**Kick-off: helm seat pedestal**

Builders and refit yards keep asking us for a pedestal that carries one helm seat on a small powerboat and adjusts in height, direction and reach. We plan 12,000 a year. It is a mid-priced product, so cost counts, but failures in service cost us more.

**Use**
- One person of up to 120 kg: 1,200 N, centred on the seat mounting anywhere in the reach travel, with a factor of 1.5 against yield. A helmsman bracing his feet adds 500 N fore or aft.
- Height is set by one person with the seat empty. The head must not come off when the seat is lifted.
- The seat is locked in any direction under way (above 8 km/h) and turns a full circle when free.

**Targets**
- Seat-mounting face at most 340 mm above the deck at the lowest setting; at least 110 mm of height range, in steps of 25 mm or less.
- Reach lockable over at least 150 mm, in steps of 25 mm or less.
- Direction lock holds 15 N m when wet, with 2 N m from the user's hand.
- Height and reach releases need at most 30 N and relock by themselves when let go.
- Rock at full height, all locked: 1.5° at most.
- Mass: 5 kg at most.

**Interfaces**
- Deck: six countersunk 1/4 in bolts on a 203 mm circle, supplied by the fitter; footprint within 255 mm.
- Seats: 1/4 in screws on 127 × 127 mm or 127 × 305 mm.

**Environment**
Sun, rain and salt spray for years; dark surfaces reach 70 °C. It must not hold water.

**Making it**
We are a marine hardware firm with sawing, CNC machining, presses, welding and an assembly line. Regular suppliers cover sheet metal, forgings, castings, extrusions, plastics, rubber, wire goods, coatings and standard fasteners.

**Design reasoning**

## What the column has to carry

The reach travel puts the sitter off the column's axis. With about 89 mm each way, 1,200 N gives 1,200 × 0.089 = 107 N m. The 500 N push acts at the plate, 451 mm above the deck at full height. I also allow for 4 N m on the direction lock and a 60 N pull on the reach release at its stop.

Height is set with the seat empty, so nothing has to lift the sitter. That decides the column.

## Choices that set the layout

| Problem | Taken | Alternative | Why it loses |
|---|---|---|---|
| Holding height | pin through two telescoping tubes | hand clamp on the inner tube | 1,800 N at a wet friction of 0.1 on both sides needs 9 kN of squeeze, renewed by hand each time |
| Raising the seat | by hand | gas spring | an empty seat doesn't need it, and its seal lives in salt |
| Holding direction | rubber-lined shoe | bare screw tip on the post | 1,250 N × 0.030 m × (0.2 + 0.15) = 13 N m, under the 15 asked; it also dents a bearing face |
| Reach | plastic glides in the plate's own channels | two bought ball slides | balls and tracks pit in salt, and the rails add height |
| Tube to base | pressed and swaged | welded | gas trapped in a die casting makes poor welds |

## A telescope on plastic guides

The outer tube is 73 mm with a 65 mm bore; the post inside is 60 mm. Extrusion tolerances are too coarse for a close fit, so the bore is broached and the post turned. Acetal half shells run between them with 0.5 mm of play. Tolerances could make that 0.65 mm, so the guides come in two thicknesses, 0.1 mm apart. Where the bore measures over 5 mm more than the post, the thicker ones go in. That keeps the play between 0.3 and 0.5 mm, before the guides' own tolerance.

An unlocked seat falls unless held, and with the collar close under the head it would crush fingers there. Collar and outer tube therefore end low enough to leave 25 mm free at the lowest setting, which costs 26 mm of overlap.

At full height the tubes overlap by 80 mm and the guides' centres are 55 mm apart. The lock pin holds the post 30 mm off its axis, so the sitter's lever grows from 89 to 119 mm. The upper guide takes (500 × 317 + 1,200 × 119) / 55 = 5.5 kN. Over 48 × 26 mm that is 4.4 MPa. The post sees about 265 N m at the pin, roughly 38 MPa at the lock hole.

## A pin that must close by itself

Six holes over 112.5 mm give steps of 22.5 mm. A seventh, over 127 mm, would cost another 14.5 mm of overlap. The 10 mm pin carries 1,200 / 78.5 = 15 MPa in shear. Pads thicken the post to 5.5 mm behind the holes, and a rib thickens the outer tube at its pin hole. The plastic collar steadies only the pin's tail.

At the lowest setting the base carries the post, so that hole is 11 mm wide instead of 10.2. The post's foot would trap a ring of water on the base's ledge there, so four notches cut through the ledge.

The lever's heel pushes on the collar's housing and draws the pin out. At 79° the heel would pass centre and the lever would stay open, so someone might sit down on an unlocked seat. A bridge between the lever's cheeks therefore meets the pin at 45°. The pin has then moved 10.9 × (cos 34° − cos 79°) = 7.0 mm and needs 5.5. The spring closes the lever from there even at a friction of 0.4: it works on an arm of 6.2 mm, against 0.4 × (12 + 2) = 5.6 mm for heel and pivot. The price is that only one hand is left for the seat.

The spring gives about 4 N/mm, so 56 N when open. The tip needs at most 56 × 10.9 / 60 = 10 N before friction. A 60 N pull at the stop puts 60 × 60 / 9.2 = 390 N on the bridge.

A dog-point screw in a slot keeps the holes facing the pin and stops the post from coming out.

## Turning freely, then not at all

The head turns on the post in two acetal bearings: a liner at its foot and a cap over the post's end. The cap's flange takes the weight. An M8 bolt and washer hold the head down. They tighten on a spigot on the post, which leaves 0.5 mm of end play.

The knob drives an M10 stud against the shoe. With a greased thread, 2 N m gives 2 / (0.16 × 0.010) = 1,250 N. Wet rubber (0.4) on one side and acetal (0.15) on the other hold 1,250 × 0.030 × 0.55 = 21 N m.

## Reach: two teeth and a notched bar

The plate's channels wrap the carriage's edges, and acetal glides line them. A notched bar on a 6 mm rod engages two teeth cast under the carriage. Its 21 mm pitch gives nine places over 168 mm. If one tooth takes all 500 N, its root sees 500 × 8.2 / 129 = 32 MPa. The bar clears the teeth at about 12° of its 17° swing. A torsion spring closes it, at about 1.36 N m / 0.104 m = 13 N on the paddle when open.

The plate's lips are 4.4 mm thick and its sides 5 mm, for a sitter thrown against the backrest, who could apply about 450 N m. With lips of 3.3 mm and sides of 3.5 mm I estimate 195 MPa at the lip corner, above yield. The thicker lips bring that to 195 × (3.3 / 4.4)² = 110 MPa, against 170 / 1.5 = 113. An estimate can't settle a margin of 3%, so the lips' strength isn't shown yet.

## Materials and processes at 12,000 a year

| Pieces | Material | Process | What it asks of the shape |
|---|---|---|---|
| Base, swivel casting | A380 | die casting, powder coat; base socket bored | 4 mm main walls, ribs, 1.5° draft |
| Outer tube, post | 6063-T6 | extruded, bore broached or outside turned, anodised | stock on running faces |
| Plate, latch bar, rod bearings, brake shoe | 6063-T6 | extruded, sawn, anodised; all but the shoe machined | one constant section |
| Guides, liner, cap | acetal | moulded | even walls; half shells and a slit cap follow their bores |
| Glides | acetal | extruded, sawn | one section |
| Collar, height lever | PA6-GF30 | moulded; lever cross-drilled | draft; side cores for the collar's holes |
| Knob, lid | PA6 | knob moulded over stud, lid welded in | cored grip |
| Paddle | PP | moulded over rod | flattened wire end |
| Lock pin, stud, rod | 316 | turned, cold-headed, bent | plain round stock |
| Springs | 301 | coiled | room beside the coils |
| Brake lining | CR rubber | die-cut | plain strip |

Bought, in stainless: the key screw, retaining bolt and washer, M10 nut, lever pin, clip, spring washer, M5 screws and nuts, and tapping screws. The two M5 nuts double as the slide's end stops.

## Order of assembly

1. Press the tube into the base and swage its foot into the dovetail.
2. Gauge bore and post and choose their guides. Fit the lower guides to the post, lower it in, then add the upper guides, collar and key screw.
3. Put spring and washer in the collar, pass the pin with its lever through from outside, and clip it.
4. Build the head with cap, nut, liner, shoe and knob; set it on the post and bolt it down.
5. Fit the glides, plate and stop nuts, then the rod with its bar, spring and bearings.

## Check against the brief

| Target | Verdict |
|---|---|
| 1,200 N, factor 1.5 | Met by calculation for pin, post and plate: the pin has 15 MPa in shear against 79 even for soft 316, the post 38 MPa against 170 / 1.5 = 113; in the plate's web, 300 N per screw × 13 mm on 40 mm of 3 mm web gives 65 MPa against the same 113. Carriage and glide ends to be load-tested |
| 500 N fore and aft | Met by calculation for teeth (32 MPa), rod bearing screws (35 MPa) and post (38 MPa), which yield at about 160, 260 (in shear) and 170 MPa; base to be load-tested |
| Lowest face 340 mm | Met: 338 mm, which leaves 2 mm for tolerances |
| Height range and steps | Met: 112.5 mm, 22.5 mm |
| Reach and steps | Met: 168 mm lockable, 21 mm |
| Full turn, locked anywhere | Met: the head has no end stop, and the shoe grips a plain round part of the post |
| 15 N m wet | 21 N m calculated; friction to be tested |
| 30 N releases | Met by calculation, before friction: about 10 and 13 N |
| Self-relocking | Met by calculation: the paddle returns, and so does the height lever from its stop at 45°; the lever is to be tried wet |
| Rock 1.5° | To be tested. To and fro, 0.7° guides + 0.25° swivel + 0.4° glides give about 1.35° at nominal play. Unmatched guides with 0.65 mm of play would make it about 1.6°, hence the two thicknesses; the loosest tolerances of swivel and glides could still pass 1.5°, so tighter ones have to be set for both before release |
| 5 kg | Met: 4.3 kg |
| Head stays on when lifted | Met: bolt and washer, 24 mm wide over an 18 mm hole, hold it to the post; the key screw's point, 2.5 mm deep in the slot, keeps the post in the tube |
| Deck and footprint | Met: six holes on 203 mm, 229 mm across |
| Seat patterns | Met: slots cover both |
| Salt, sun, 70 °C | To be tested, above all the fit of upper guide and cap |
| Holds no water | To be tested. The notches in the base's ledge reach 33.5 − 30 = 3.5 mm past the post, so the ring of water round its foot runs out |
| Mid-priced | Not costed; parts, tooling and assembly have to be priced at 12,000 a year before release |

Weak spots, all of them still open:

- An unlocked seat still falls unless held, though 25 mm stay free for fingers over the collar. A damper or brake that slows the post has to be worked out before release.
- The locked slide has about 1.6 mm of fore-and-aft play. The brief gives no limit, so the buyer must be asked whether bar and notches need a closer fit.
- Only 1.1 mm of plate lip remains beside the bearing screws. The lips have to be calculated again with these holes, and get smaller screws or more thickness if they fall short.
- The plate's web misses the load of a sitter thrown against the backrest, unless the seat's base backs it. Each screw then pulls 450 / (2 × 0.127) = 1,770 N, and 1,770 N × 13 mm on 40 mm of 3 mm web gives 380 MPa. Alone, the web would have to be about 5.5 mm thick for a factor of 1.5, which leaves only 4.6 mm over the carriage for the screws' heads. How to strengthen the web and keep that room has to be worked out. Lips and web both need a test.

The model that follows has neither the stronger web nor a damper or brake for the post yet, and that holds up its release. Then the lever must be tried wet, by one person who lifts a seat with the other hand, and the plate load-tested.

design.py (build123d, millimetres) builds the pieces and their assembly, and ends with product, the parts list, where each made piece names the folder of its shop programs. Its other words: bodies: what moves as one, the first standing still; joins: how the copies of a body hold; joints: a tree, each at 0 in the pose drawn; after: joints that move first; holds_by: the pair that keeps a setting, or hand, or load; stops: copies that meet at the end of a range; followers: pushed along until they touch; springs: their two ends; order: each copy with the way it comes from, and how far; show: about six seconds of the product at work; stands: false if it is held, hung or bolted down; mounted: what a wall, door or bench holds; comes_out: pulls right out; carries: the load of its use; yearly: how many are made in a year; spec: the ratings, loads, sizes and flows of such a product. Part 1 of 2:

FILE: design.py
"""Boat seat pedestal: telescopic post with a pin lock, friction swivel, latched slide."""
from math import acos, atan2, cos, hypot, radians, sin, sqrt, tan

from build123d import *


DRAFT, CAST_DRAFT = 0.5, 1.5  # degrees: mouldings, die castings
SLOPE, CAST_SLOPE = tan(radians(DRAFT)), tan(radians(CAST_DRAFT))
CAST_WALL, WALL, RIB = 4, 3, 2.5
M5_CLEAR, M10_CLEAR = 5.5, 10.5
UP = (Align.CENTER, Align.CENTER, Align.MIN)

# Base. Deck face: six 1/4 in bolts with 82 degree countersunk heads (ASME B18.6.3) on a circle of 203 mm (8 in)
BASE_R, BASE_H, SKIRT_H, SKIRT_LEAN, SKIRT_ROUND, CROWN_R, DOME_ARC = 114.5, 59, 19, 3.5, 10, 37.5, 900
BOLTS, BOLT_R, BOLT_D, BOLT_SINK, SINK_ANGLE = 6, 101.5, 8, 13, 82
POCKET_R, POCKET_FLOOR, POCKET_DRAFT, POCKET_ROUND = 14.5, 9, 6, 1.5
SOCKET_D, SOCKET_WALL, SOCKET_FLOOR, LEDGE_R, BOLT_BOSS_R, DECK_GAP, DRAIN_W = 72, 5, 7, 26, 7, 2, 10
LEDGE_DRAINS, LEDGE_DRAIN_L, LEDGE_DRAIN_W = 4, 15, 6  # they reach past the post's foot, but not under the tube's
FLARE, FLARE_LAND, FLARE_H, FOOT_BORE, FOOT_BORE_H = 1.6, 2, 7, 66, 9  # the tube's foot is swaged out into a dovetail in the socket

# Column: 2 7/8 in outer tube, 60 mm post
OUTER_D, OUTER_TOP = 73, 200
OUTER_WALL, SEAT_D, POST_D, POST_WALL, POST_TOP = 4, SOCKET_D + 0.09, 60, 3, 312
SPLINE_X, SPLINE_W = 30.8, 10.5  # two ribs in the outer tube, which bear the lock pin and the key screw's thread
PAD_X = 24.5  # two pads in the post, behind the lock holes and the key slot
PORT_D, PORT_BOSS, PORT_TAP, SPIGOT_D, LEAD, LEAD_H = 6.8, 17, 22, 16, 1, 2.5  # the post's M8 screw port and its turned top
CENTRE_D = 9  # a 60 degree centre hole in the post's foot
CENTRE_DEPTH = CENTRE_D / 2 / tan(radians(30))
STROKE, LEVELS, LOCK_Z = 112.5, 6, 187
KEY_THREAD, KEY_HEAD_D, KEY_HOLE = 6, 8, 8.3
KEY_DOG, KEY_W, KEY_DEPTH, KEY_RELIEF, FLOOR_GAP = 4.5, 5, 3, 1, 0.2  # a falling post lands on the base, not on the key screw
POST_FOOT, KEY_SLOT = SOCKET_FLOOR + FLOOR_GAP, STROKE + KEY_RELIEF
LOCK_HOLE, REST_HOLE = 10.2, 11  # the lowest level's hole is wider, since the base carries the post there
BEARING_PLAY = 0.3  # on the diameter, in the swivel's two acetal bearings
GUIDE_PLAY = 0.5  # on the diameter, in the two guides between the turned post (+-0.05) and the broached bore (+-0.1). This draws the thinner guides; 0.3 draws the thicker ones
GUIDE_H, GUIDE_Z, GUIDE_GAP, PEG_D, PEG_HOLE, PEG_DEPTH, BUSH_LUG, BUSH_LUG_W = 26, 14, 6, 7.8, 8, 4, 1.8, 24
OUTER_BORE, GUIDE_BORE, BUSH_BORE = OUTER_D - 2 * OUTER_WALL, POST_D + BEARING_PLAY, POST_D + GUIDE_PLAY

# Collar. It ends 25 mm under the head's lowest setting, to spare fingers
COLLAR_Z, COLLAR_H, COLLAR_R, NECK_R, NECK_H = 167, 38, 39.5, 35.5, 6
NOSE_X, NOSE_W, KNEE_X, EAR_X, EAR_GAP, SCREW_FLAT, FLAT_W, FLAT_H = 68, 35, 62, 77, 26.4, 38.5, 11, 29
COLLAR_BORE, NOSE_HOLE = 74.1, 10.4

# Height lock. The lever stops at 45 degrees, well before its heel would pass centre at 79, so the spring always closes it
LOCK_D, LOCK_TIP, LOCK_TAIL, LOCK_CHAMFER, CLIP_X, CLIP_D, CLIP_T, WASHER_T = 10, PAD_X, 7, 0.8, 37, 8, 1, 2
PIVOT_X, PIVOT_D, PIVOT_HOLE, PIVOT_L, LEVER_SWING = 73, 4, 3.98, 24, 45
COIL_WIRE, COIL_D, COIL_TURNS, COIL_FREE = 1.5, 15, 4.5, 31
LOCK_STOP, STOP_GAP, STOP_T, STOP_H = 9.6, 16.5, 2, 23  # two ribs in the collar end the pin's travel with its tip still in the outer tube
LEVER_BACK, LEVER_T, LEVER_TOP, LEVER_KNEE, LEVER_L, LEVER_KICK, TIP_T = 9, 4, 14, 16, 67, 5.5, 2.5
LEVER_HEAD_W, LEVER_W, LEVER_WAIST, LEVER_TIP_W, LEVER_FLARE = 26, 35, 30, 52, 26
GRIP_RIBS, GRIP_RIB_PITCH, GRIP_RIB_H, GRIP_ARC, TIP_ARC = 4, 3, 0.8, 50, 400
CHEEK_GAP, CHEEK_T, CHEEK_END, CHEEK_RIB_H = 17, 4, 53, 5
HEEL_R, CAM_DROP, BRIDGE_X = 3, 19.5, 3
HEEL_X, HEEL_Z = PIVOT_X - NOSE_X - HEEL_R, LEVER_TOP - HEEL_R - 0.3
HEEL_TURN = radians(LEVER_SWING)
HEEL_FALL = HEEL_Z * (1 - cos(HEEL_TURN)) + HEEL_X * sin(HEEL_TURN)
LOCK_STROKE = HEEL_Z * sin(HEEL_TURN) - HEEL_X * (1 - cos(HEEL_TURN)) + HEEL_FALL * SLOPE
SEAT_X = CLIP_X + CLIP_T + WASHER_T
COIL_L = NOSE_X - CAST_WALL - SEAT_X

# Slide plate, depths from its top. Seat face: 1/4 in screws on squares of 107 to 141 mm (5 x 5 in), and on 5 x 12 in
HEIGHT, PLATE_L, PLATE_W, PLATE_T, PLATE_SET = 338, 330, 187, 3, 4
GUTTER_Y, GUTTER_DEPTH, TRACK_TOP, TRACK_H, SIDE_T, LIP_T, LIP_Y = 79, 5.5, 8.5, 10.7, 5, 4.4, 80.5
OPENING_D, SLOT_W, SLOT_Y, DIAGONAL_AT, DIAGONAL_L = 88, 7, 63.5, 62, 31
SLOTS = [(-151, 15), (-37, 15), (91, 15), (147, 22)]  # middle, length
HOLES = [(-113.5, 68.5), (113.5, 68.5), (156, 32)]
PLATE_H = TRACK_TOP + TRACK_H + LIP_T
GLIDE_H, GLIDE_SLOT, GLIDE_DEPTH, GLIDE_Y = 10.4, 7.1, 7.2, 81

# Swivel casting, heights from its foot
HUB_Z, HUB_R, HUB_H, BOWL_R, BOWL_ROUND = 242, 43.5, 32, 59, 8
KNOB_TURN, KNOB_H, BOSS_X, BOSS_W = -36, 13, 51.5, 40
GUSSET_FOOT, GUSSET_R = 39, 97
STAY_ANGLE, STAY_FOOT, STAY_R, STAY_T = 61, 56, 86, 3.5  # four more gussets, which run out to the tongues
HUB_BORE, TOWER_BORE, TOWER_HOLE, DRAIN_R = 80, 66, SPIGOT_D + 2, 48.5
NUT_X, NUT_H, NUT_SLOT, NUT_ROOM = 46, 8.4, 17.2, 9.5  # the knob's M10 nut
CARRIAGE_T, CARRIAGE_X, CARRIAGE_Y, TONGUE_L, TONGUE_Y, LUG_L, LUG_H = 7, 75, 66, 123, 86, 4, 1.2
CATCH_W, CATCH_L, CATCH_H = 8.4, 11, 10.4  # two teeth under the carriage, for the latch bar
CARRIAGE_Z = HEIGHT - TRACK_TOP - (GLIDE_H - GLIDE_SLOT) / 2 - CARRIAGE_T - HUB_Z
RIM_H, RIM_T = 9, 2.3
LINER_RIBS, LINER_SCREWS, PILOT_D, PILOT_L = 9, [(0, -39), (0, 39)], 2.3, 9
SHOE_W, SHOE_H, SHOE_X, SHOE_R, WING_W, WING_X, SHOE_TRAVEL = 26.6, 31.5, 36, 38.3, 31.6, 29.6, 0.7
LINING_T, LINING_ARC, LINING_SQUEEZE = 2, 42, 0.2  # drawn as clamped
CAP_SKIRT, CAP_HOLE, CAP_SLIT, CAP_PLAY, CAP_BOLT_L = 20, 48, 3, 0.5, 20
LINING_R, TOWER_H, SPIGOT_H = POST_D / 2 - LINING_SQUEEZE, POST_TOP + WALL - HUB_Z, WALL + CAST_WALL + CAP_PLAY

# Knob
KNOB_L, KNOB_R, KNOB_WIDEST, STEM_R, STEM_L, KNOB_FACE_R, KNOB_DISH, KNOB_SET = 70, 25, 65, 9, 42, 20.5, 1, 20
LOBES, FLUTE_R, FLUTE_DEPTH = 9, 9, 3
STUD_D, STUD_PITCH, STUD_OUT = 10, 1.5, 30
STUD_IN, HEAD_FLATS, HEAD_H, LID_T, LID_SEAT = 12, 12, 10, 3, 0.8
STUD_L, KNOB_X = STUD_OUT + STUD_IN, SHOE_X + STUD_OUT

# Slide latch, about the rod's axis
ROD_D, ROD_OUT, ROD_DROP, LEG_X, LEG_LEAN, ROD_BEND = 6, 6, 1, 179.5, 35, 9
EYE_R, BEARING_X, BEARING_L, BAR_L, FIN_H, FIN_T = 5.5, 155, 15, 294, 6.5, 2.4
CRIMPS, CRIMP_L, CRIMP_DEPTH, CRIMP_ARC = (-137, -105, 105, 137), 14, 1.2, 30
GAP_X, GAP_W, GAP_DEPTH = -120.5, 15, 11
SPRING_X, SPRING_WIRE, SPRING_TURNS, SPRING_PITCH, LOOP_H, LOOP_R, LOOP_TURN, LOOP_TAIL = -126, 2.4, 4, 2.8, 12, 3, 210, 5
EYE_BORE, BEARING_BORE, FOOT_T, SCREW_Y, BAR_T, BAR_REACH, LATCH_SWING = 6.3, 6.4, 4, 84.3, 3.5, 23, 17  # the bar ends short of a socket on the seat's screws
NOTCHES, NOTCH_PITCH, NOTCH_W, NOTCH_DEPTH = 11, 21, 8.7, 4.5
LEG_L, SPADE_L, DIMPLE_D, DIMPLE_DEPTH, TOE_R, TOE_L, PRELOAD = 90, 12, 3.5, 0.8, 3, 12, 16
PADDLE_TOP, PADDLE_RING, PADDLE_END, PADDLE_W, PADDLE_T, PAD_T, SPINE_R = 26, 92, 116, 29, 4.5, 8, 5.5
BLADE_SHOULDER, BLADE_W = 40, 26
ROD_Y, ROD_Z = -PLATE_W / 2 - ROD_OUT, HEIGHT - PLATE_H - ROD_DROP
SPRING_R = ROD_OUT - SPRING_WIRE / 2
CATCHES = [(PLATE_SET + side * NOTCH_PITCH, CATCH_L / 2 + 0.5 - LIP_Y) for side in (-1, 1)]
SLIDE_REACH = BEARING_X - 4 / cos(radians(30)) - TONGUE_L / 2  # until the carriage meets a corner of an M5 nut


def corners(sketch, *points):
    """The sketch's vertices that lie nearest to the points."""
    return [sketch.vertices().sort_by_distance((*point, 0))[0] for point in points]


def turned(*points):
    """A solid of revolution about Z from (r, z) corners; a third number rounds that corner."""
    with BuildPart() as solid:
        with BuildSketch(Plane.XZ) as profile:
            Polygon(*[point[:2] for point in points], align=None)
            for r, z, *radius in points:
                if radius:
                    fillet(corners(profile, (r, z)), *radius)
        revolve(axis=Axis.Z)
    return solid.part


def extrude_drafted(part, amount, angle, mode=Mode.ADD):
    """Extrudes the part's last sketch with walls that lean in by the angle (out, if negative), as true planes and cones."""
    plane = part.pending_face_planes[0]
    start = Plane(plane.origin, z_dir=plane.z_dir * amount)
    prisms = extrude(amount=amount, mode=Mode.PRIVATE).solids()
    add([prism.draft([face for face in prism.faces() if abs(face.normal_at().dot(start.z_dir)) < 0.01], start, angle) for prism in prisms], mode=mode)


def creases(part, way):
    """The part's sharp outside (1) or inside (-1) corners."""
    sides = {}
    for face in part.faces():
        for edge in face.edges():
            sides.setdefault(edge, []).append((face.normal_at(edge @ 0.5), edge % 0.5))
    return [edge for edge, (one, *other) in sides.items() if other and way * one[0].cross(other[0][0]).dot(one[1]) > 0.3]


def rib(outline, tip, root, thick=RIB):
    """A cast rib with this outline in XZ, which thickens from the height tip to the height root."""
    half = thick / 2 + abs(root - tip) * tan(radians(1))
    with BuildPart() as web:
        with BuildSketch(Plane.XZ):
            Polygon(*outline, align=None)
        extrude(amount=half, both=True)
        with BuildSketch(Plane.YZ):
            Polygon((-thick / 2, tip), (thick / 2, tip), (half, root), (-half, root), align=None)
        extrude(amount=BASE_R, both=True, mode=Mode.INTERSECT)
    return web.part


def dome(inset=0):
    """The base's outer body, or with an inset the room under it."""
    rim, knee, crown = (BASE_R - inset, 0), (BASE_R - SKIRT_LEAN - inset, SKIRT_H - 0.7 * inset), (CROWN_R, BASE_H - 1.1 * inset)
    with BuildPart() as body:
        with BuildSketch(Plane.XZ) as profile:
            with BuildLine():
                Polyline(crown, (0, crown[1]), (0, 0), rim, knee)
                RadiusArc(knee, crown, -DOME_ARC)
            make_face()
            fillet(corners(profile, knee), SKIRT_ROUND - inset)
        revolve(axis=Axis.Z)
    return body.part


def bolt_pocket(grow=0):
    """A pocket round a deck bolt, open to the rim; grown, the wall behind it."""
    with BuildPart() as pocket:
        with BuildSketch(Plane.XY.offset(POCKET_FLOOR - grow)):
            with Locations((POCKET_R + 1, 0)):
                SlotCenterToCenter(2 * POCKET_R, 2 * (POCKET_R + grow))
        extrude_drafted(pocket, BASE_H / 2 + grow, -POCKET_DRAFT)
        fillet(pocket.edges().group_by(Axis.Z)[0], 2 + grow)
    return pocket.part


def base_drain():
    with BuildPart() as drain:
        with BuildSketch(Plane.XZ.offset(-BASE_R)), Locations((DRAIN_W, 0)):
            Trapezoid(DRAIN_W, DECK_GAP, 70, align=(Align.CENTER, Align.MIN))
        extrude(amount=2 * CAST_WALL, both=True)
    return drain.part


def make_base(stock=0):
    """With stock: the raw casting, with a tapered socket."""
    socket, bolts = SOCKET_D / 2, PolarLocations(BOLT_R, BOLTS).locations
    foot, sink = socket + SOCKET_WALL, POCKET_FLOOR - (BOLT_SINK - BOLT_D) / 2 / tan(radians(SINK_ANGLE / 2))
    with BuildPart() as room:
        add(dome(CAST_WALL))
        with Locations(*bolts):
            add(bolt_pocket(CAST_WALL), mode=Mode.SUBTRACT)
        with BuildSketch():  # pads that stand on the deck
            with PolarLocations(BOLT_R + BOLT_BOSS_R, BOLTS):
                SlotCenterToCenter(2 * BOLT_BOSS_R, 2 * BOLT_BOSS_R)
        extrude_drafted(room, POCKET_FLOOR, -2 * CAST_DRAFT, Mode.SUBTRACT)
        add(turned((0, DECK_GAP), (foot - 0.7, DECK_GAP), (foot + 0.5, BASE_H), (0, BASE_H)), mode=Mode.SUBTRACT)
        with PolarLocations(0, 2 * BOLTS):
            add(rib([(socket, WALL), (BASE_R, WALL), (BASE_R, BASE_H), (socket, BASE_H)], WALL, BASE_H), mode=Mode.SUBTRACT)
        fillet([edge for edge in creases(room.part, 1) if edge.center().Z > 0.1], 1)
    with BuildPart() as base:
        add(dome())
        with Locations(*bolts):
            add(bolt_pocket(), mode=Mode.SUBTRACT)
        fillet([edge for edge in creases(base.part, 1) if 1 < edge.center().Z < BASE_H - 1], POCKET_ROUND)
        cast = [(socket - stock - 1.2, SOCKET_FLOOR + stock, 1), (socket - stock, BASE_H)]
        bored = [(socket + FLARE, SOCKET_FLOOR), (socket + FLARE, SOCKET_FLOOR + FLARE_LAND), (socket, SOCKET_FLOOR + FLARE_H), (socket, BASE_H - 0.4), (socket + 0.4, BASE_H)]
        add(turned((0, 0), (LEDGE_R - 0.4, 0), (LEDGE_R, SOCKET_FLOOR + stock), *(cast if stock else bored), (0, BASE_H)), mode=Mode.SUBTRACT)
        with BuildSketch():  # notches that drain the ledge round the post's foot
            with PolarLocations(LEDGE_R, LEDGE_DRAINS):
                SlotOverall(LEDGE_DRAIN_L, LEDGE_DRAIN_W)
        extrude_drafted(base, SOCKET_FLOOR + stock + 1, -CAST_DRAFT, Mode.SUBTRACT)
        with Locations(*bolts):
            add(turned((0, 0), (BOLT_D / 2 - sink * CAST_SLOPE, 0), (BOLT_D / 2, sink), (BOLT_SINK / 2, POCKET_FLOOR), (0, POCKET_FLOOR)), mode=Mode.SUBTRACT)
        add([base_drain(), room.part], mode=Mode.SUBTRACT)
    return base.part


def outer_bore(stock=0):
    """With stock: as extruded, before it is broached."""
    with BuildSketch() as bore:
        Circle(OUTER_BORE / 2 - stock)
        with PolarLocations(SPLINE_X - stock, 2):
            Rectangle(OUTER_WALL, SPLINE_W + 2 * stock, align=(Align.MIN, Align.CENTER), mode=Mode.SUBTRACT)
        fillet([v for v in bore.vertices() if abs(v.Y) > 1], 0.5)
    return bore.sketch


def make_outer_tube(flare=FLARE):
    """With no flare: the tube as it is pressed into the base."""
    length, seat, r, bore = OUTER_TOP - SOCKET_FLOOR, BASE_H - SOCKET_FLOOR, SEAT_D / 2, FOOT_BORE / 2
    with BuildPart() as tube:
        add(turned((bore + flare, 0), (r - 0.5 + flare, 0), (r + flare, FLARE_LAND), (r, FLARE_H), (r, seat), (OUTER_D / 2, seat + 0.5), (OUTER_D / 2, length),
                   (0, length), (0, FOOT_BORE_H), (bore, FOOT_BORE_H), (bore, FLARE_H), (bore + flare, FLARE_LAND)))
        extrude(outer_bore(), amount=length, dir=(0, 0, 1), mode=Mode.SUBTRACT)
        for side, d in ((-1, LOCK_HOLE), (1, KEY_THREAD)):
            with BuildSketch(Plane.YZ):
                with Locations((0, LOCK_Z - SOCKET_FLOOR)):
                    Circle(d / 2)
            extrude(amount=side * OUTER_D, mode=Mode.SUBTRACT)
    return tube.part


def post_section(stock=0):
    """A tube with two pads, and a web that carries the retaining bolt's screw port. With stock: as extruded, before it is turned."""
    with BuildSketch() as voids:
        Circle(POST_D / 2 - POST_WALL)
        Rectangle(2 * PAD_X, POST_D, mode=Mode.INTERSECT)
        Rectangle(POST_WALL, POST_D, mode=Mode.SUBTRACT)
        Circle(PORT_BOSS / 2, mode=Mode.SUBTRACT)
        fillet([v for v in voids.vertices() if abs(v.Y) > 1], 1.5)
        Circle(PORT_D / 2)
    with BuildSketch() as section:
        Circle(POST_D / 2 + stock)
        add(voids.sketch, mode=Mode.SUBTRACT)
    return section.sketch


def make_inner_tube():
    r, top, lock = POST_D / 2, POST_TOP - POST_FOOT, LOCK_Z - POST_FOOT
    with BuildPart() as tube:
        extrude(post_section(), amount=top + SPIGOT_H, dir=(0, 0, 1))
        with Locations((0, 0, top)):  # the lead-in, the thrust face and the spigot that sets the head's end play
            add(turned((SPIGOT_D / 2, SPIGOT_H), (SPIGOT_D / 2, 0, 0.4), (r - LEAD, 0), (r + LEAD, -2 * LEAD_H), (r + LEAD, SPIGOT_H)), mode=Mode.SUBTRACT)
        with Locations((0, 0, top + SPIGOT_H)):
            Hole(4, PORT_TAP)  # M8
        Cone(CENTRE_D / 2, 0, CENTRE_DEPTH, align=UP, mode=Mode.SUBTRACT)
        with BuildSketch(Plane.YZ.offset(1 - PAD_X)):
            for level in range(LEVELS):
                with Locations((0, lock - level * STROKE / (LEVELS - 1))):
                    Circle((LOCK_HOLE if level else REST_HOLE) / 2)
        extrude(amount=-r, mode=Mode.SUBTRACT)
        with BuildSketch(Plane.YZ.offset(r)):  # key slot
            with Locations((0, lock - STROKE + KEY_SLOT / 2)):
                SlotCenterToCenter(KEY_SLOT, KEY_W, rotation=90)
        extrude(amount=-KEY_DEPTH, mode=Mode.SUBTRACT)
        with Locations(*[Pos(0, side * r, GUIDE_Z) * Rot(90 * side, 0, 0) for side in (-1, 1)]):  # for the lower guides' pegs
            add(turned((0, -1), (PEG_HOLE / 2, -1), (PEG_HOLE / 2, PEG_DEPTH), (0, PEG_DEPTH + 0.3 * PEG_HOLE)), mode=Mode.SUBTRACT)
    return tube.part


def trim_to_half(shell):
    """Leaves half of a shell about the X axis, less the room for the outer tube's ribs. It is pulled along Z, so its running faces need no draft."""
    with BuildPart() as half:
        with BuildSketch(Plane.XY.offset(GUIDE_GAP)):
            Rectangle(GUIDE_H, 2 * OUTER_D)
        extrude_drafted(half, OUTER_D / 2, 1)
        add(shell, mode=Mode.INTERSECT)
    return half.part

def make_lower_guide():
    """A half shell with a lead-in at both ends, whose peg sits in the post's foot."""
    bore, r, end = POST_D / 2, (OUTER_BORE - GUIDE_PLAY) / 2, GUIDE_H / 2
    with BuildPart() as guide:
        add(turned((bore, -end), (r - LEAD, -end), (r, LEAD_H - end), (r, end - LEAD_H), (r - LEAD, end), (bore, end)), rotation=(0, 90, 0))
        with BuildSketch(Plane.XY.offset(bore + 0.5)):
            Circle(PEG_D / 2)
            Circle(PEG_D / 2 - 2, mode=Mode.SUBTRACT)
        extrude(amount=-POST_WALL)
    return trim_to_half(guide.part)


def make_upper_bush():
    """A half shell that lies against the outer tube's bore; its lug rests on the tube's end, under the collar."""
    bore, r, end = BUSH_BORE / 2, OUTER_BORE / 2, GUIDE_H / 2
    with BuildPart() as bush:
        with BuildSketch(Plane.XY.offset(r - WALL - 1)), Locations((-end, 0)):
            Rectangle(2 * BUSH_LUG, BUSH_LUG_W)
        extrude_drafted(bush, 2 * OUTER_WALL, DRAFT)
        add(make_ring(OUTER_D - 1.2, BUSH_BORE + 1, GUIDE_H), rotation=(0, -90, 0), mode=Mode.INTERSECT)
        add(turned((bore, -end), (r, -end), (r, end - LEAD_H), (r - LEAD, end), (bore, end)), rotation=(0, 90, 0))
    return trim_to_half(bush.part)


def collar_plan(inset, nose):
    """The teardrop outline: a ring, two flanks, and a nose that ends at -nose."""
    r, half = COLLAR_R - inset, NOSE_W / 2 - inset
    touch = atan2(half, -KNEE_X) - acos(r / hypot(KNEE_X, half))
    flank = [(r * cos(touch), r * sin(touch)), (-KNEE_X, half), (-nose, half)]
    with BuildSketch() as plan:
        with BuildLine():
            Polyline(*flank, *[(x, -y) for x, y in reversed(flank)])
            ThreePointArc((flank[0][0], -flank[0][1]), (r, 0), flank[0])
        make_face()
    return plan.sketch

def make_collar():
    roof, lock = COLLAR_H - WALL, LOCK_Z - COLLAR_Z
    with BuildPart() as room:
        with BuildSketch():
            add(collar_plan(COLLAR_R - COLLAR_BORE / 2, NOSE_X - CAST_WALL + lock * SLOPE))
        extrude_drafted(room, roof, DRAFT)
        with BuildSketch(Plane.XY.offset(roof)):  # the ribs beside the lock spring, which its washer meets
            with Locations((-SEAT_X - LOCK_STOP + (roof - lock) * SLOPE, 0)), GridLocations(0, STOP_GAP + STOP_T, 1, 2):
                Rectangle(COIL_L, STOP_T, align=(Align.MAX, Align.CENTER))
        extrude_drafted(room, -STOP_H, DRAFT, Mode.SUBTRACT)
    with BuildPart() as collar:
        with BuildSketch():
            add(collar_plan(0, EAR_X))
        extrude_drafted(collar, COLLAR_H, DRAFT)
        fillet(collar.edges().filter_by_position(Axis.X, -KNEE_X - 1, -KNEE_X + 1).filter_by_position(Axis.Z, 1, roof), 20)
        fillet(collar.edges().group_by(Axis.Z)[-1], 1.5)
        with BuildSketch():  # the lever's seat between two ears, which guide its cheeks
            with Locations((-NOSE_X - (lock + HEEL_Z) * SLOPE, 0)):
                Rectangle(NOSE_W, EAR_GAP, align=(Align.MAX, Align.CENTER))
        extrude_drafted(collar, COLLAR_H, -DRAFT, Mode.SUBTRACT)
        add(turned((0, COLLAR_H), (NECK_R, COLLAR_H), (NECK_R - 0.1, COLLAR_H + NECK_H, 1), (0, COLLAR_H + NECK_H)))
        add(room.part, mode=Mode.SUBTRACT)
        add(turned((0, roof), (NECK_R - WALL, roof), (NECK_R - WALL - 0.1, COLLAR_H + NECK_H), (0, COLLAR_H + NECK_H)), mode=Mode.SUBTRACT)
        with BuildSketch(Plane.YZ.offset(SCREW_FLAT)):
            Rectangle(FLAT_W, FLAT_H, align=(Align.CENTER, Align.MIN))
        extrude(amount=WALL, mode=Mode.SUBTRACT)
        for side, d in ((-1, NOSE_HOLE), (1, KEY_HOLE)):  # the key screw's head seats on the tube, and holds the collar as a peg
            with BuildSketch(Plane.YZ):
                with Locations((0, lock)):
                    Circle(d / 2)
            extrude(amount=side * EAR_X, mode=Mode.SUBTRACT)
    return collar.part


def make_lock_pin():
    r, length, groove = LOCK_D / 2, PIVOT_X + LOCK_TAIL - LOCK_TIP, CLIP_X - LOCK_TIP
    with BuildPart() as pin:
        add(turned((0, 0), (r - LOCK_CHAMFER, 0), (r, LOCK_CHAMFER), (r, groove - 0.1), (CLIP_D / 2, groove - 0.1), (CLIP_D / 2, groove + CLIP_T), (r, groove + CLIP_T), (r, length - 0.6), (r - 0.6, length), (0, length)))
        with Locations((0, 0, length - LOCK_TAIL)):
            Cylinder(PIVOT_HOLE / 2, LOCK_D + 1, rotation=(90, 0, 0), mode=Mode.SUBTRACT)
    return pin.part


def lever_side(inner, outer):
    """The lever's blade seen from the side, between two distances from its pivot; the tip curves outward and thins."""
    with BuildSketch(Plane.XZ) as side:
        with BuildLine():
            Polyline((-inner, -LEVER_KNEE), (-inner, LEVER_L), (-outer, LEVER_L), (-outer, -LEVER_KNEE))
            kicks = (inner, LEVER_KICK + LEVER_T - TIP_T), (outer, LEVER_KICK)
            tips = [TangentArc((-x, -LEVER_KNEE), (-x - kick, -LEVER_L - 3), tangent=(0, -1)) @ 1 for x, kick in kicks]
            Line(*tips)
        make_face()
    return side.sketch


def lever_cheeks():
    """Two cheeks, whose upper heels are the cam, and which run on down the blade as ribs."""
    back, reach, top = -LEVER_BACK - WALL, PIVOT_X - NOSE_X, HEEL_Z + HEEL_R
    heels = [(reach + 2 * SLOPE * (z - HEEL_Z), z) for z in (top, -CAM_DROP)]
    waist = (CHEEK_RIB_H - LEVER_BACK, -CAM_DROP - 4)
    with BuildPart() as cheeks:
        with BuildSketch(Plane.YZ.offset(back - WALL)), GridLocations(CHEEK_GAP + CHEEK_T, 0, 2, 1):
            Rectangle(CHEEK_T, 2 * LEVER_L)
        extrude_drafted(cheeks, reach - back + 2 * WALL, DRAFT)
        with BuildSketch(Plane.XZ) as cam:
            Polygon((back, top + 1), (back, -CHEEK_END / 2), (back - 1.5, -CHEEK_END), waist, *heels[::-1], (0, top), align=None)
            fillet(corners(cam, *heels, waist), HEEL_R)
        extrude(amount=LEVER_W, both=True, mode=Mode.INTERSECT)
    return cheeks.part


def make_lever(raw=False):
    outer, shoulder, swing, rest = LEVER_BACK + LEVER_T, -LEVER_KNEE - 6, radians(LEVER_SWING), LOCK_D / 2 + 0.05
    tip = (LEVER_TIP_W / 2, -LEVER_L + TIP_ARC - sqrt(TIP_ARC**2 - LEVER_TIP_W**2 / 4))
    with BuildPart() as blade:
        with BuildSketch(Plane.YZ), Locations((0, -LEVER_L - GRIP_ARC)):
            for k in range(GRIP_RIBS, 0, -1):
                Circle(GRIP_ARC + 1 + k * GRIP_RIB_PITCH)
                Circle(GRIP_ARC + 1 + (k - 0.5) * GRIP_RIB_PITCH, mode=Mode.SUBTRACT)
        extrude(amount=-2 * outer)
        extrude(lever_side(LEVER_BACK - GRIP_RIB_H, LEVER_BACK + 2), amount=LEVER_TIP_W, both=True, mode=Mode.INTERSECT)
        extrude(lever_side(LEVER_BACK, outer), amount=LEVER_TIP_W, both=True)
        add(lever_cheeks())
    with BuildPart() as lever:
        with BuildSketch(Plane.YZ.offset(-outer - LEVER_KICK)) as face:
            with BuildLine():
                Polyline((0, LEVER_TOP), (LEVER_HEAD_W / 2, LEVER_TOP), (LEVER_HEAD_W / 2, -LEVER_KNEE), (LEVER_W / 2, shoulder), (LEVER_WAIST / 2, -LEVER_L + LEVER_FLARE))
                TangentArc((LEVER_WAIST / 2, -LEVER_L + LEVER_FLARE), tip, tangent=((LEVER_WAIST - LEVER_W) / 2, -LEVER_L + LEVER_FLARE - shoulder))
                RadiusArc(tip, (0, -LEVER_L), TIP_ARC)
                mirror(about=Plane.YZ)
            make_face()
            fillet(corners(face, tip, (-tip[0], tip[1]), (LEVER_HEAD_W / 2, LEVER_TOP), (-LEVER_HEAD_W / 2, LEVER_TOP)), 2)
        extrude_drafted(lever, LEVER_KICK + 2 * outer, 1)
        add(blade.part, mode=Mode.INTERSECT)
        with Locations((-LEVER_BACK, 0, rest)):  # a bridge that meets the lock pin when the lever is closed
            Box(LEVER_BACK - LOCK_D / 2, CHEEK_GAP + 1, WALL, align=(Align.MIN, Align.CENTER, Align.MIN))
        with Locations((-LEVER_BACK, 0, (LOCK_D / 2 + BRIDGE_X * sin(swing)) / cos(swing))):  # a longer one, whose edge meets the pin at full swing
            Box(LEVER_BACK + BRIDGE_X, CHEEK_GAP + 1, WALL, align=(Align.MIN, Align.CENTER, Align.MIN))
        if not raw:
            Cylinder(PIVOT_D / 2 + 0.1, LEVER_W, rotation=(90, 0, 0), mode=Mode.SUBTRACT)
    return lever.part


def hub_plan(grow=0):
    """The hub's foot with the knob's boss along +X."""
    with BuildSketch() as plan:
        Circle(HUB_R + grow)
        RectangleRounded(BOSS_X + grow, BOSS_W + 2 * grow, 6 + grow, align=(Align.MIN, Align.CENTER))
        fillet([v for v in plan.vertices() if abs(Vector(v).length - HUB_R - grow) < 0.01 and v.X > 0], 4 - grow)
    return plan.sketch


def make_swivel_casting(raw=False):
    """Raw: before the holes for the knob's stud and the liner's screws are drilled."""
    top, floor, roof = CARRIAGE_Z + CARRIAGE_T, HUB_H + CAST_WALL, TOWER_H + CAST_WALL
    bowl, tower = BOWL_R + (top - HUB_H) * CAST_SLOPE, TOWER_BORE / 2 + CAST_WALL
    with BuildPart() as hub:
        with BuildSketch():
            add(hub_plan())
        extrude_drafted(hub, floor, -1)
        Cone(HUB_BORE / 2, HUB_BORE / 2 - floor * CAST_SLOPE, floor, align=UP, mode=Mode.SUBTRACT)
        with BuildSketch():  # a slot for the nut between two lightening pockets
            with Locations((NUT_X + (KNOB_H + 7) * CAST_SLOPE, 0)):
                RectangleRounded(16, NUT_SLOT, 1, align=(Align.MAX, Align.CENTER))
                with GridLocations(0, BOSS_W - 11.5, 1, 2):
                    RectangleRounded(16, 5.5, 2, align=(Align.MAX, Align.CENTER))
        extrude_drafted(hub, floor, CAST_DRAFT, Mode.SUBTRACT)
        add(rib([(NUT_X - 6, KNOB_H + NUT_ROOM), (NUT_X + 1, KNOB_H + NUT_ROOM), (NUT_X + 1, floor), (NUT_X - 6.5, floor)], KNOB_H + NUT_ROOM, floor))  # the nut's seat
        with Locations(*LINER_SCREWS):
            Cone(3.3, 3.3 + floor * CAST_SLOPE, floor, align=UP)
    with BuildPart() as casting:
        with BuildSketch(Plane.XY.offset(top)) as deck:  # carriage
            quarter = [(CARRIAGE_X, CARRIAGE_Y), (TONGUE_L / 2, GLIDE_Y - 1), (TONGUE_L / 2, TONGUE_Y)]
            half = quarter + [(-x, y) for x, y in reversed(quarter)]
            Polygon(*half, *[(-x, -y) for x, y in half], align=None)
            fillet([v for v in deck.vertices() if abs(v.Y) < GLIDE_Y], 6)
            fillet([v for v in deck.vertices() if abs(v.Y) > TONGUE_Y - 0.1], 1)
            Circle(bowl - 2, mode=Mode.SUBTRACT)
        extrude_drafted(casting, -CARRIAGE_T, CAST_DRAFT)
        add(turned((TOWER_BORE / 2 + (TOWER_H - HUB_H) * CAST_SLOPE, HUB_H), (BOWL_R, HUB_H, BOWL_ROUND), (bowl - CARRIAGE_T * CAST_SLOPE, CARRIAGE_Z, 2), (bowl + 4, CARRIAGE_Z), (bowl + 4, top),
                   (bowl - CAST_WALL, top, 1.5), (BOWL_R - CAST_WALL, floor, BOWL_ROUND - CAST_WALL), (tower + (roof - floor) * CAST_SLOPE, floor, 2), (tower, roof, 3),
                   (TOWER_HOLE / 2 + 0.3, roof), (TOWER_HOLE / 2, TOWER_H), (TOWER_BORE / 2, TOWER_H, 0.8)))
        add(hub.part, rotation=(0, 0, KNOB_TURN))
        with PolarLocations(0, 4, 45):
            add(rib([(BOWL_R - 1, GUSSET_FOOT), (GUSSET_R, CARRIAGE_Z), (BOWL_R - 1, CARRIAGE_Z)], GUSSET_FOOT, CARRIAGE_Z))
            add(rib([(tower - 2, floor - 1), (BOWL_R - 5, floor - 1), (BOWL_R - 2, floor + 4), (BOWL_R - 1, top - 2), (tower - 2, roof - 3)], top, floor - 1))
        with Locations((0, 0, HUB_H)), PolarLocations(DRAIN_R, 4):  # drains
            Cone(1.8, 2.2, CAST_WALL, align=UP, mode=Mode.SUBTRACT)
        with Locations(*[Rot(0, 0, side * angle) for side in (-1, 1) for angle in (STAY_ANGLE, 180 - STAY_ANGLE)]):
            add(rib([(BOWL_R - 1, STAY_FOOT), (STAY_R, CARRIAGE_Z), (BOWL_R - 1, CARRIAGE_Z)], STAY_FOOT, CARRIAGE_Z, STAY_T))
        with BuildSketch(Plane.XY.offset(CARRIAGE_Z)), Locations(*CATCHES):
            RectangleRounded(CATCH_W, CATCH_L, 0.5)
        extrude_drafted(casting, -CATCH_H, CAST_DRAFT)
        fillet(creases(casting.part, -1), 0.8)
        with BuildSketch(Plane.XY.offset(top)):  # lugs that keep the glides
            with GridLocations(TONGUE_L - LUG_L, TONGUE_Y + GLIDE_Y, 2, 2):
                RectangleRounded(LUG_L, TONGUE_Y - GLIDE_Y, 1)
        extrude_drafted(casting, LUG_H, 5)
        if not raw:
            with Locations(Rot(0, 0, KNOB_TURN)):
                with Locations((BOSS_X, 0, KNOB_H)):
                    Cylinder(M10_CLEAR / 2, 14, rotation=(0, 90, 0), mode=Mode.SUBTRACT)
                with Locations(*LINER_SCREWS):
                    Hole(PILOT_D / 2, PILOT_L)
    return casting.part


def make_liner():
    """The hub's foot stands on z = 0; the rim wraps that foot, and the ribs centre the sleeve in the hub's bore."""
    height, bore, reach = HUB_H - 1, GUIDE_BORE / 2, HUB_BORE / 2 - 0.05
    with BuildPart() as sleeve:
        Cone(bore + WALL, bore + WALL - height * SLOPE, height, align=UP)
        with BuildSketch():
            with PolarLocations(bore + 1, LINER_RIBS, 45, 270, endpoint=True):
                Rectangle(12, RIB, align=(Align.MIN, Align.CENTER))
            Rectangle(HUB_R, WING_W + 0.6 + 2 * WALL, align=(Align.MIN, Align.CENTER))  # cheeks beside the shoe
        extrude_drafted(sleeve, height, DRAFT)
        Cone(reach, reach - height * CAST_SLOPE, height, align=UP, mode=Mode.INTERSECT)
        with BuildSketch():  # a T-slot, whose lips keep the shoe out of the bore while the head is off the post
            Rectangle(HUB_R, SHOE_W + 0.6, align=(Align.MIN, Align.CENTER))
            with Locations((WING_X - SHOE_TRAVEL, 0)):
                Rectangle(HUB_R, WING_W + 0.6, align=(Align.MIN, Align.CENTER))
        extrude_drafted(sleeve, height, -DRAFT, Mode.SUBTRACT)
        fillet(creases(sleeve.part, -1), 0.8)
    with BuildPart() as liner:
        with BuildSketch(Plane.XY.offset(-WALL)):
            add(hub_plan(RIM_T + 0.3))
        extrude_drafted(liner, RIM_H, 1)
        with BuildSketch():
            add(hub_plan(0.3))
        extrude_drafted(liner, RIM_H, -1, Mode.SUBTRACT)
        add(sleeve.part)
        with BuildSketch():  # keeps the nut in line while the knob is out
            with Locations((NUT_X - 0.5, 0)):
                Rectangle(NUT_H, RIB, align=(Align.MAX, Align.CENTER))
        extrude_drafted(liner, KNOB_H - NUT_ROOM, 1)
        with Locations((0, 0, -WALL)):
            Cone(bore, bore + (height + WALL) * SLOPE, height + WALL, align=UP, mode=Mode.SUBTRACT)
            with Locations(*LINER_SCREWS):
                Cylinder(1.8, WALL, align=UP, mode=Mode.SUBTRACT)
    return liner.part


def lining_section():
    with BuildSketch() as section:
        Circle(LINING_R + LINING_T)
        Circle(LINING_R, mode=Mode.SUBTRACT)
        Polygon((0, 0), *[(HUB_R, side * HUB_R * tan(radians(LINING_ARC / 2))) for side in (-1, 1)], align=None, mode=Mode.INTERSECT)
    return section.sketch


def shoe_section():
    """Two wings, and a recess half as deep as the lining, whose edges take the lining's drag."""
    with BuildSketch() as section:
        Rectangle(SHOE_X, SHOE_W, align=(Align.MIN, Align.CENTER))
        with Locations((WING_X, 0)):
            Rectangle(SHOE_X - WING_X, WING_W, align=(Align.MIN, Align.CENTER))
        Circle(SHOE_R, mode=Mode.INTERSECT)
        Circle(LINING_R + LINING_T / 2, mode=Mode.SUBTRACT)
        fillet([v for v in section.vertices() if abs(v.Y) > 1], 0.6)
        add(lining_section(), mode=Mode.SUBTRACT)
    return section.sketch


def make_shoe():
    with BuildPart() as shoe:
        extrude(shoe_section(), amount=SHOE_H, dir=(0, 0, 1))
    return shoe.part


def make_lining():
    with BuildPart() as lining:
        extrude(lining_section(), amount=SHOE_H, dir=(0, 0, 1))
    return lining.part


def cap_cup():
    bore, r = GUIDE_BORE / 2, TOWER_BORE / 2 - 0.05
    return turned((CAP_HOLE / 2, 0), (bore, 0, 0.8), (bore + CAP_SKIRT * SLOPE, -CAP_SKIRT), (r + (CAP_SKIRT + WALL) * CAST_SLOPE, -CAP_SKIRT), (r, WALL, 2), (CAP_HOLE / 2 + 0.1, WALL))


def make_post_cap():
    """A cup over the post's end, slit so that it takes the size of the tower's cast bore: its skirt is the swivel's upper bearing, its flange the thrust face."""
    with BuildPart() as cap:
        add(cap_cup())
        with BuildSketch(Plane.XY.offset(-CAP_SKIRT)):
            Rectangle(CAP_SLIT, TOWER_BORE, align=(Align.CENTER, Align.MIN))
        extrude_drafted(cap, CAP_SKIRT + WALL, -1, Mode.SUBTRACT)
    return cap.part


def make_stud():
    """M10, from its tip; the knob is moulded over a tall hexagon head."""
    with BuildPart() as stud:
        add(turned((0, 0), (STUD_D / 2 - STUD_PITCH, 0), (STUD_D / 2, STUD_PITCH), (STUD_D / 2, STUD_L), (0, STUD_L)))
        with BuildSketch(Plane.XY.offset(STUD_L)):
            RegularPolygon(HEAD_FLATS / 2, 6, major_radius=False)
        extrude(amount=HEAD_H)
    return stud.part


def make_knob():
    neck, flare, floor, seat, hollow = STEM_R + 1, KNOB_WIDEST - 4, STUD_IN + HEAD_H + WALL, KNOB_L - LID_T, KNOB_FACE_R - LID_SEAT
    with BuildPart() as knob:
        add(turned((0, 0), (STEM_R, 0, 1.5), (neck, STEM_L, 30), (KNOB_R - 0.2, flare, 6), (KNOB_R, KNOB_WIDEST), (KNOB_R - 0.4, KNOB_L, 2.5), (KNOB_FACE_R + 0.1, KNOB_L),
                   (KNOB_FACE_R, seat), (hollow, seat), (hollow - 0.2, flare - 1, 3), (neck - WALL, STEM_L + 1, 33), (neck - WALL - 0.4, floor, 1.5), (0, floor)))  # the lid's seat and the hollow
        with PolarLocations(KNOB_R - FLUTE_DEPTH + FLUTE_R, LOBES, 90 + 180 / LOBES):
            add(turned((0, STEM_L), (FLUTE_R + 1, STEM_L), (FLUTE_R, KNOB_WIDEST), (FLUTE_R + 0.3, KNOB_L), (0, KNOB_L)), mode=Mode.SUBTRACT)
        with Locations((0, 0, -STUD_OUT)):
            add(make_stud(), mode=Mode.SUBTRACT)
    return knob.part


def make_knob_lid():
    """A dished disc, welded ultrasonically onto its seat in the knob."""
    dish = ((KNOB_FACE_R - 1.5) ** 2 + KNOB_DISH**2) / (2 * KNOB_DISH)
    with BuildPart() as lid:
        add(turned((0, 0), (KNOB_FACE_R - 0.1, 0, 0.8), (KNOB_FACE_R, -LID_T), (0, -LID_T)))
        with Locations((0, 0, dish - KNOB_DISH)):
            Sphere(dish, rotation=(90, 0, 0), mode=Mode.SUBTRACT)
    return lid.part


def plate_section():
    edge, inside, riser = PLATE_W / 2, PLATE_W / 2 - SIDE_T, GUTTER_Y - RIB
    half = [(GUTTER_Y, 0, 1.5), (GUTTER_Y, -GUTTER_DEPTH, 0.6), (inside, -GUTTER_DEPTH, 0.6), (inside, 0, 1.2), (edge, 0, 1.2), (edge, -PLATE_H, 1.5), (LIP_Y, -PLATE_H, 1),
            (LIP_Y, LIP_T - PLATE_H, 0.5), (inside, LIP_T - PLATE_H, 0.4), (inside, -TRACK_TOP, 0.4), (riser, -TRACK_TOP, 1), (riser, -PLATE_T, 1)]
    points = half + [(-y, z, r) for y, z, r in reversed(half)]
    with BuildSketch() as section:
        Polygon(*[point[:2] for point in reversed(points)], align=None)
        for y, z, r in points:
            fillet(corners(section, (y, z)), r)
    return section.sketch

def make_plate():
    with BuildPart() as plate:
        with BuildSketch(Plane.YZ):
            add(plate_section())
        extrude(amount=PLATE_L / 2, both=True)
        with BuildSketch():
            Circle(OPENING_D / 2)
            with PolarLocations(DIAGONAL_AT * sqrt(2), 4, 45):
                SlotOverall(DIAGONAL_L, SLOT_W)
            for side in (-1, 1):
                for x, length in SLOTS:
                    with Locations((x, side * SLOT_Y)):
                        SlotOverall(length, SLOT_W)
                with Locations(*[(x, side * y) for x, y in HOLES]):
                    Circle(SLOT_W / 2)
        extrude(amount=-PLATE_T, mode=Mode.SUBTRACT)
        with Locations(*[(side * BEARING_X, -SCREW_Y, -PLATE_H) for side in (-1, 1)]):
            Cylinder(M5_CLEAR / 2, LIP_T, align=UP, mode=Mode.SUBTRACT)
    return plate.part


def glide_section():
    with BuildSketch() as section:
        RectangleRounded(GLIDE_DEPTH, GLIDE_H, 0.8, align=(Align.MIN, Align.CENTER))
        Rectangle(TONGUE_Y - GLIDE_Y + 0.1, GLIDE_SLOT, align=(Align.MIN, Align.CENTER), mode=Mode.SUBTRACT)
    return section.sketch


def make_glide():
    with BuildPart() as glide:
        with BuildSketch(Plane.YZ):
            add(glide_section())
        extrude(amount=TONGUE_L / 2 - LUG_L - 0.4, both=True)
    return glide.part


def bearing_section():
    with BuildSketch() as section:
        Circle(EYE_R)
        Polygon((0, ROD_DROP - FOOT_T), (-ROD_Y - GUTTER_Y, ROD_DROP - FOOT_T), (-ROD_Y - GUTTER_Y, ROD_DROP), (ROD_OUT, ROD_DROP), (ROD_OUT, ROD_DROP + WALL), (0, ROD_DROP + WALL), align=None)
        fillet([v for v in section.vertices() if v.X > 1], 0.5)
        Circle(BEARING_BORE / 2, mode=Mode.SUBTRACT)
    return section.sketch


def make_rod_bearing():
    with BuildPart() as bearing:
        with BuildSketch(Plane.YZ):
            add(bearing_section())
        extrude(amount=BEARING_L / 2, both=True)
        with Locations((0, -ROD_Y - SCREW_Y)):
            Hole(M5_CLEAR / 2)
    return bearing.part

def make_rod():
    """Along X, with its leg down Z. The latch bar is crimped into four dimples; the paddle holds on a spade end."""
    with BuildPart() as rod:
        with BuildLine(Plane.XZ):
            FilletPolyline((-BEARING_X - BEARING_L / 2, 0), (LEG_X, 0), (LEG_X, SPADE_L + 1.2 * ROD_D - LEG_L), radius=ROD_BEND)
        with BuildSketch(Plane.YZ.offset(-BEARING_X - BEARING_L / 2)):
            Circle(ROD_D / 2)
        sweep()
        with BuildSketch(Plane((LEG_X, 0, SPADE_L + 1.2 * ROD_D - LEG_L))):
            RectangleRounded(ROD_D + 0.04, ROD_D + 0.04, ROD_D / 2)
        with BuildSketch(Plane((LEG_X, 0, SPADE_L - LEG_L))) as spade:
            RectangleRounded(1.96 * ROD_D, 0.4 * ROD_D, 0.05)
        loft()
        extrude(spade.sketch, amount=-SPADE_L)
        with Locations(*[(x, 0, -ROD_D / 2) for x in CRIMPS]):
            add(turned((0, 0), (DIMPLE_D / 2, 0), (DIMPLE_D / 2, DIMPLE_DEPTH), (0, DIMPLE_DEPTH + 0.3 * DIMPLE_D)), mode=Mode.SUBTRACT)
    return rod.part


def bar_section():
    """An eye, a flange that lies under the plate's lip, and a fin that meets the plate's side at full swing."""
    swing = radians(LATCH_SWING)
    fin = (ROD_OUT - FIN_T / 2 - FIN_H * sin(swing)) / cos(swing)
    with BuildSketch() as section:
        Circle(EYE_R)
        with Locations((0, ROD_DROP)):
            RectangleRounded(BAR_REACH, BAR_T, 0.6, align=(Align.MIN, Align.MAX))
        with Locations((fin, FIN_H / 2)):
            SlotCenterToCenter(FIN_H, FIN_T, rotation=90)
        fillet([v for v in section.vertices() if abs(Vector(v).length - EYE_R) < 0.01 and abs(v.Y) > 0.1], 0.6)
        Circle(EYE_BORE / 2, mode=Mode.SUBTRACT)
    return section.sketch


def make_latch_bar(crimped=True):
    with BuildPart() as bar:
        with BuildSketch(Plane.YZ):
            add(bar_section())
        extrude(amount=BAR_L / 2, both=True)
        with BuildSketch():
            with Locations((GAP_X, 0)):
                Rectangle(GAP_W, 2 * GAP_DEPTH)
            with Locations((0, BAR_REACH)), GridLocations(NOTCH_PITCH, 0, NOTCHES, 1):
                Rectangle(NOTCH_W, 2 * NOTCH_DEPTH)
        extrude(amount=2 * EYE_R, both=True, mode=Mode.SUBTRACT)
        if crimped:
            with Locations(Rot(-LEG_LEAN, 0, 0)):
                with Locations(*[(x, 0, 0) for x in CRIMPS]):
                    Cylinder(EYE_R - 1, CRIMP_L, rotation=(0, 90, 0))
                    with Locations((0, 0, CRIMP_DEPTH - EYE_R - CRIMP_ARC)):
                        Cylinder(CRIMP_ARC, 2 * EYE_R, rotation=(90, 0, 0), mode=Mode.SUBTRACT)
                add(make_rod(), mode=Mode.SUBTRACT)
    return bar.part


def make_latch_spring():
    """A looped leg up the plate's side, left-hand coils round the rod, and a toe under the latch bar."""
    end, drop = SPRING_TURNS * SPRING_PITCH, BAR_T - ROD_DROP + SPRING_WIRE / 2
    with BuildPart() as spring:
        with BuildLine(Plane.XZ.offset(-SPRING_R)) as loop:
            Line((0, 0), (0, LOOP_H))
            eye = JernArc((0, LOOP_H), (0, 1), LOOP_R, -LOOP_TURN)
            Line(eye @ 1, eye @ 1 + (eye % 1) * LOOP_TAIL)
        with BuildLine() as coils:
            add(Edge.make_helix(SPRING_PITCH, end, SPRING_R, lefthand=True).moved(Plane.YZ.location))
        with BuildLine(Plane.YZ.offset(end)) as toe:
            FilletPolyline((SPRING_R, 0), (SPRING_R, -drop), (SPRING_R + TOE_R + TOE_L, -drop), radius=TOE_R)
        for path, start, way in ((loop, 0, (0, 0, 1)), (coils, 0, coils.line.edge() % 0), (toe, end, (0, 0, -1))):
            with BuildSketch(Plane((start, SPRING_R, 0), z_dir=way)):
                Circle(SPRING_WIRE / 2)
            sweep(path=path.wire(), is_frenet=path is coils)
    return spring.part


def make_paddle():
    shoulders = [(side * BLADE_W / 2, -BLADE_SHOULDER) for side in (1, -1)]
    with BuildPart() as blade:
        with BuildSketch(Plane.XZ) as leaf:
            Polygon((-PADDLE_W / 2, -PADDLE_END), (PADDLE_W / 2, -PADDLE_END), shoulders[0], (0, -PADDLE_TOP), shoulders[1], align=None)
            fillet(corners(leaf, *shoulders), 20)
            fillet(corners(leaf, (0, -PADDLE_TOP)), SPINE_R)
        extrude(amount=PADDLE_T / 2, both=True)
        fillet(blade.faces().filter_by(Axis.Y).edges(), 2)
        split(bisect_by=Plane.XY.offset(-PADDLE_RING))
    with BuildPart() as pad:
        with BuildSketch(Plane.XZ) as outline:
            with Locations((0, -PADDLE_RING)):
                RectangleRounded(PADDLE_W, 2 * (PADDLE_END - PADDLE_RING), 10)
        extrude(amount=PAD_T / 2, both=True)
        fillet(pad.faces().filter_by(Axis.Y).edges(), 2)
        for side in (-1, 1):  # a hollow for thumb and finger
            with BuildSketch(Plane.XZ.offset(side * WALL / 2)):
                offset(outline.sketch_local, -3.8)
            extrude_drafted(pad, side * PAD_T / 2, -20, Mode.SUBTRACT)
        split(bisect_by=Plane.XY.offset(-PADDLE_RING), keep=Keep.BOTTOM)
    with BuildPart() as paddle:
        with BuildSketch(Plane.XY.offset(-PADDLE_RING)):
            SlotOverall(PADDLE_W + 5, 2 * SPINE_R + 2)
        extrude(amount=2, both=True)
        fillet(paddle.faces().filter_by(Axis.Z).edges(), 1.8)
        add(turned((0, -PADDLE_TOP), (SPINE_R, -PADDLE_TOP, 1), (SPINE_R, -PADDLE_RING), (0, -PADDLE_RING)))
        add([blade.part, pad.part])
        with Locations((-LEG_X, 0, 0)):
            add(make_rod(), mode=Mode.SUBTRACT)
    return paddle.part


# Standard parts
def make_ring(outside, bore, height):
    return turned((bore / 2, 0), (outside / 2, 0), (outside / 2, height), (bore / 2, height))


def make_hex_bolt(length):  # ISO 4017 M8
    with BuildPart() as bolt:
        with BuildSketch():
            RegularPolygon(6.5, 6, major_radius=False)
        extrude(amount=5.3)
        add(turned((0, 0), (4, 0), (4, 0.6 - length), (3.4, -length), (0, -length)))
    return bolt.part


def make_nut(d, flats, height, locking=0):  # ISO 4032, or ISO 7040 with a locking collar
    with BuildPart() as nut:
        with BuildSketch():
            RegularPolygon(flats / 2, 6, major_radius=False)
        extrude(amount=height)
        Cylinder(0.46 * flats, height + locking, align=UP)
        Hole(d / 2)
    return nut.part


def make_button_screw():  # ISO 7380 M5 x 16
    with BuildPart() as screw:
        add(turned((0, -16), (1.9, -16), (2.5, -15.4), (2.5, 0), (4.75, 0), (4.75, 0.4), (3.8, 2.1, 3), (1.9, 2.75), (0, 2.75)))
        with BuildSketch(Plane.XY.offset(2.75)):
            RegularPolygon(1.5, 6, major_radius=False)
        extrude(amount=-1.8, mode=Mode.SUBTRACT)
    return screw.part


def make_tapping_screw():  # 2.9 x 9.5, pan head
    with BuildPart() as screw:
        add(turned((0, -9.5), (1.45, -8), (1.45, 0), (2.8, 0), (2.8, 2.2, 1.2), (0, 2.2)))
        with Locations((0, 0, 2.2)), PolarLocations(0, 2, 0, 180):
            Box(3, 0.7, 2.4, mode=Mode.SUBTRACT)
    return screw.part


def make_key_screw():  # DIN 922 M6 x 6: a small slotted head and a plain dog point
    r, dog, tip = KEY_THREAD / 2, KEY_DOG / 2, -9
    with BuildPart() as screw:
        add(turned((0, tip), (dog, tip, 0.3), (dog, -6), (r, -5.5), (r, 0), (KEY_HEAD_D / 2, 0), (KEY_HEAD_D / 2, 3.1, 0.8), (0, 3.1)))
        with Locations((0, 0, 3.1)):
            Box(KEY_HEAD_D + 1, 1, 3.2, mode=Mode.SUBTRACT)
    return screw.part


def make_dowel():  # ISO 2338
    with BuildPart() as pin:
        Cylinder(PIVOT_D / 2, PIVOT_L, align=UP)
        chamfer(pin.edges().filter_by(GeomType.CIRCLE), 0.4)
    return pin.part


def make_e_clip():  # DIN 6799, open toward +X
    with BuildPart() as clip:
        with BuildSketch():
            Circle(8)
            Circle(CLIP_D / 2, mode=Mode.SUBTRACT)
            Polygon((0, -3.3), (3, -3.3), (9, -4), (9, 4), (3, 3.3), (0, 3.3), align=None, mode=Mode.SUBTRACT)
        extrude(amount=CLIP_T)
    return clip.part


def on_lock(x):
    """A place on the lock pin's axis, with Z outward."""
    return Pos(-x, 0, LOCK_Z) * Rot(0, -90, 0)


def on_knob(x):
    """A place on the knob's axis, with Z outward."""
    return Rot(0, 0, KNOB_TURN) * Pos(x, 0, HUB_Z + KNOB_H) * Rot(0, 90, 0)
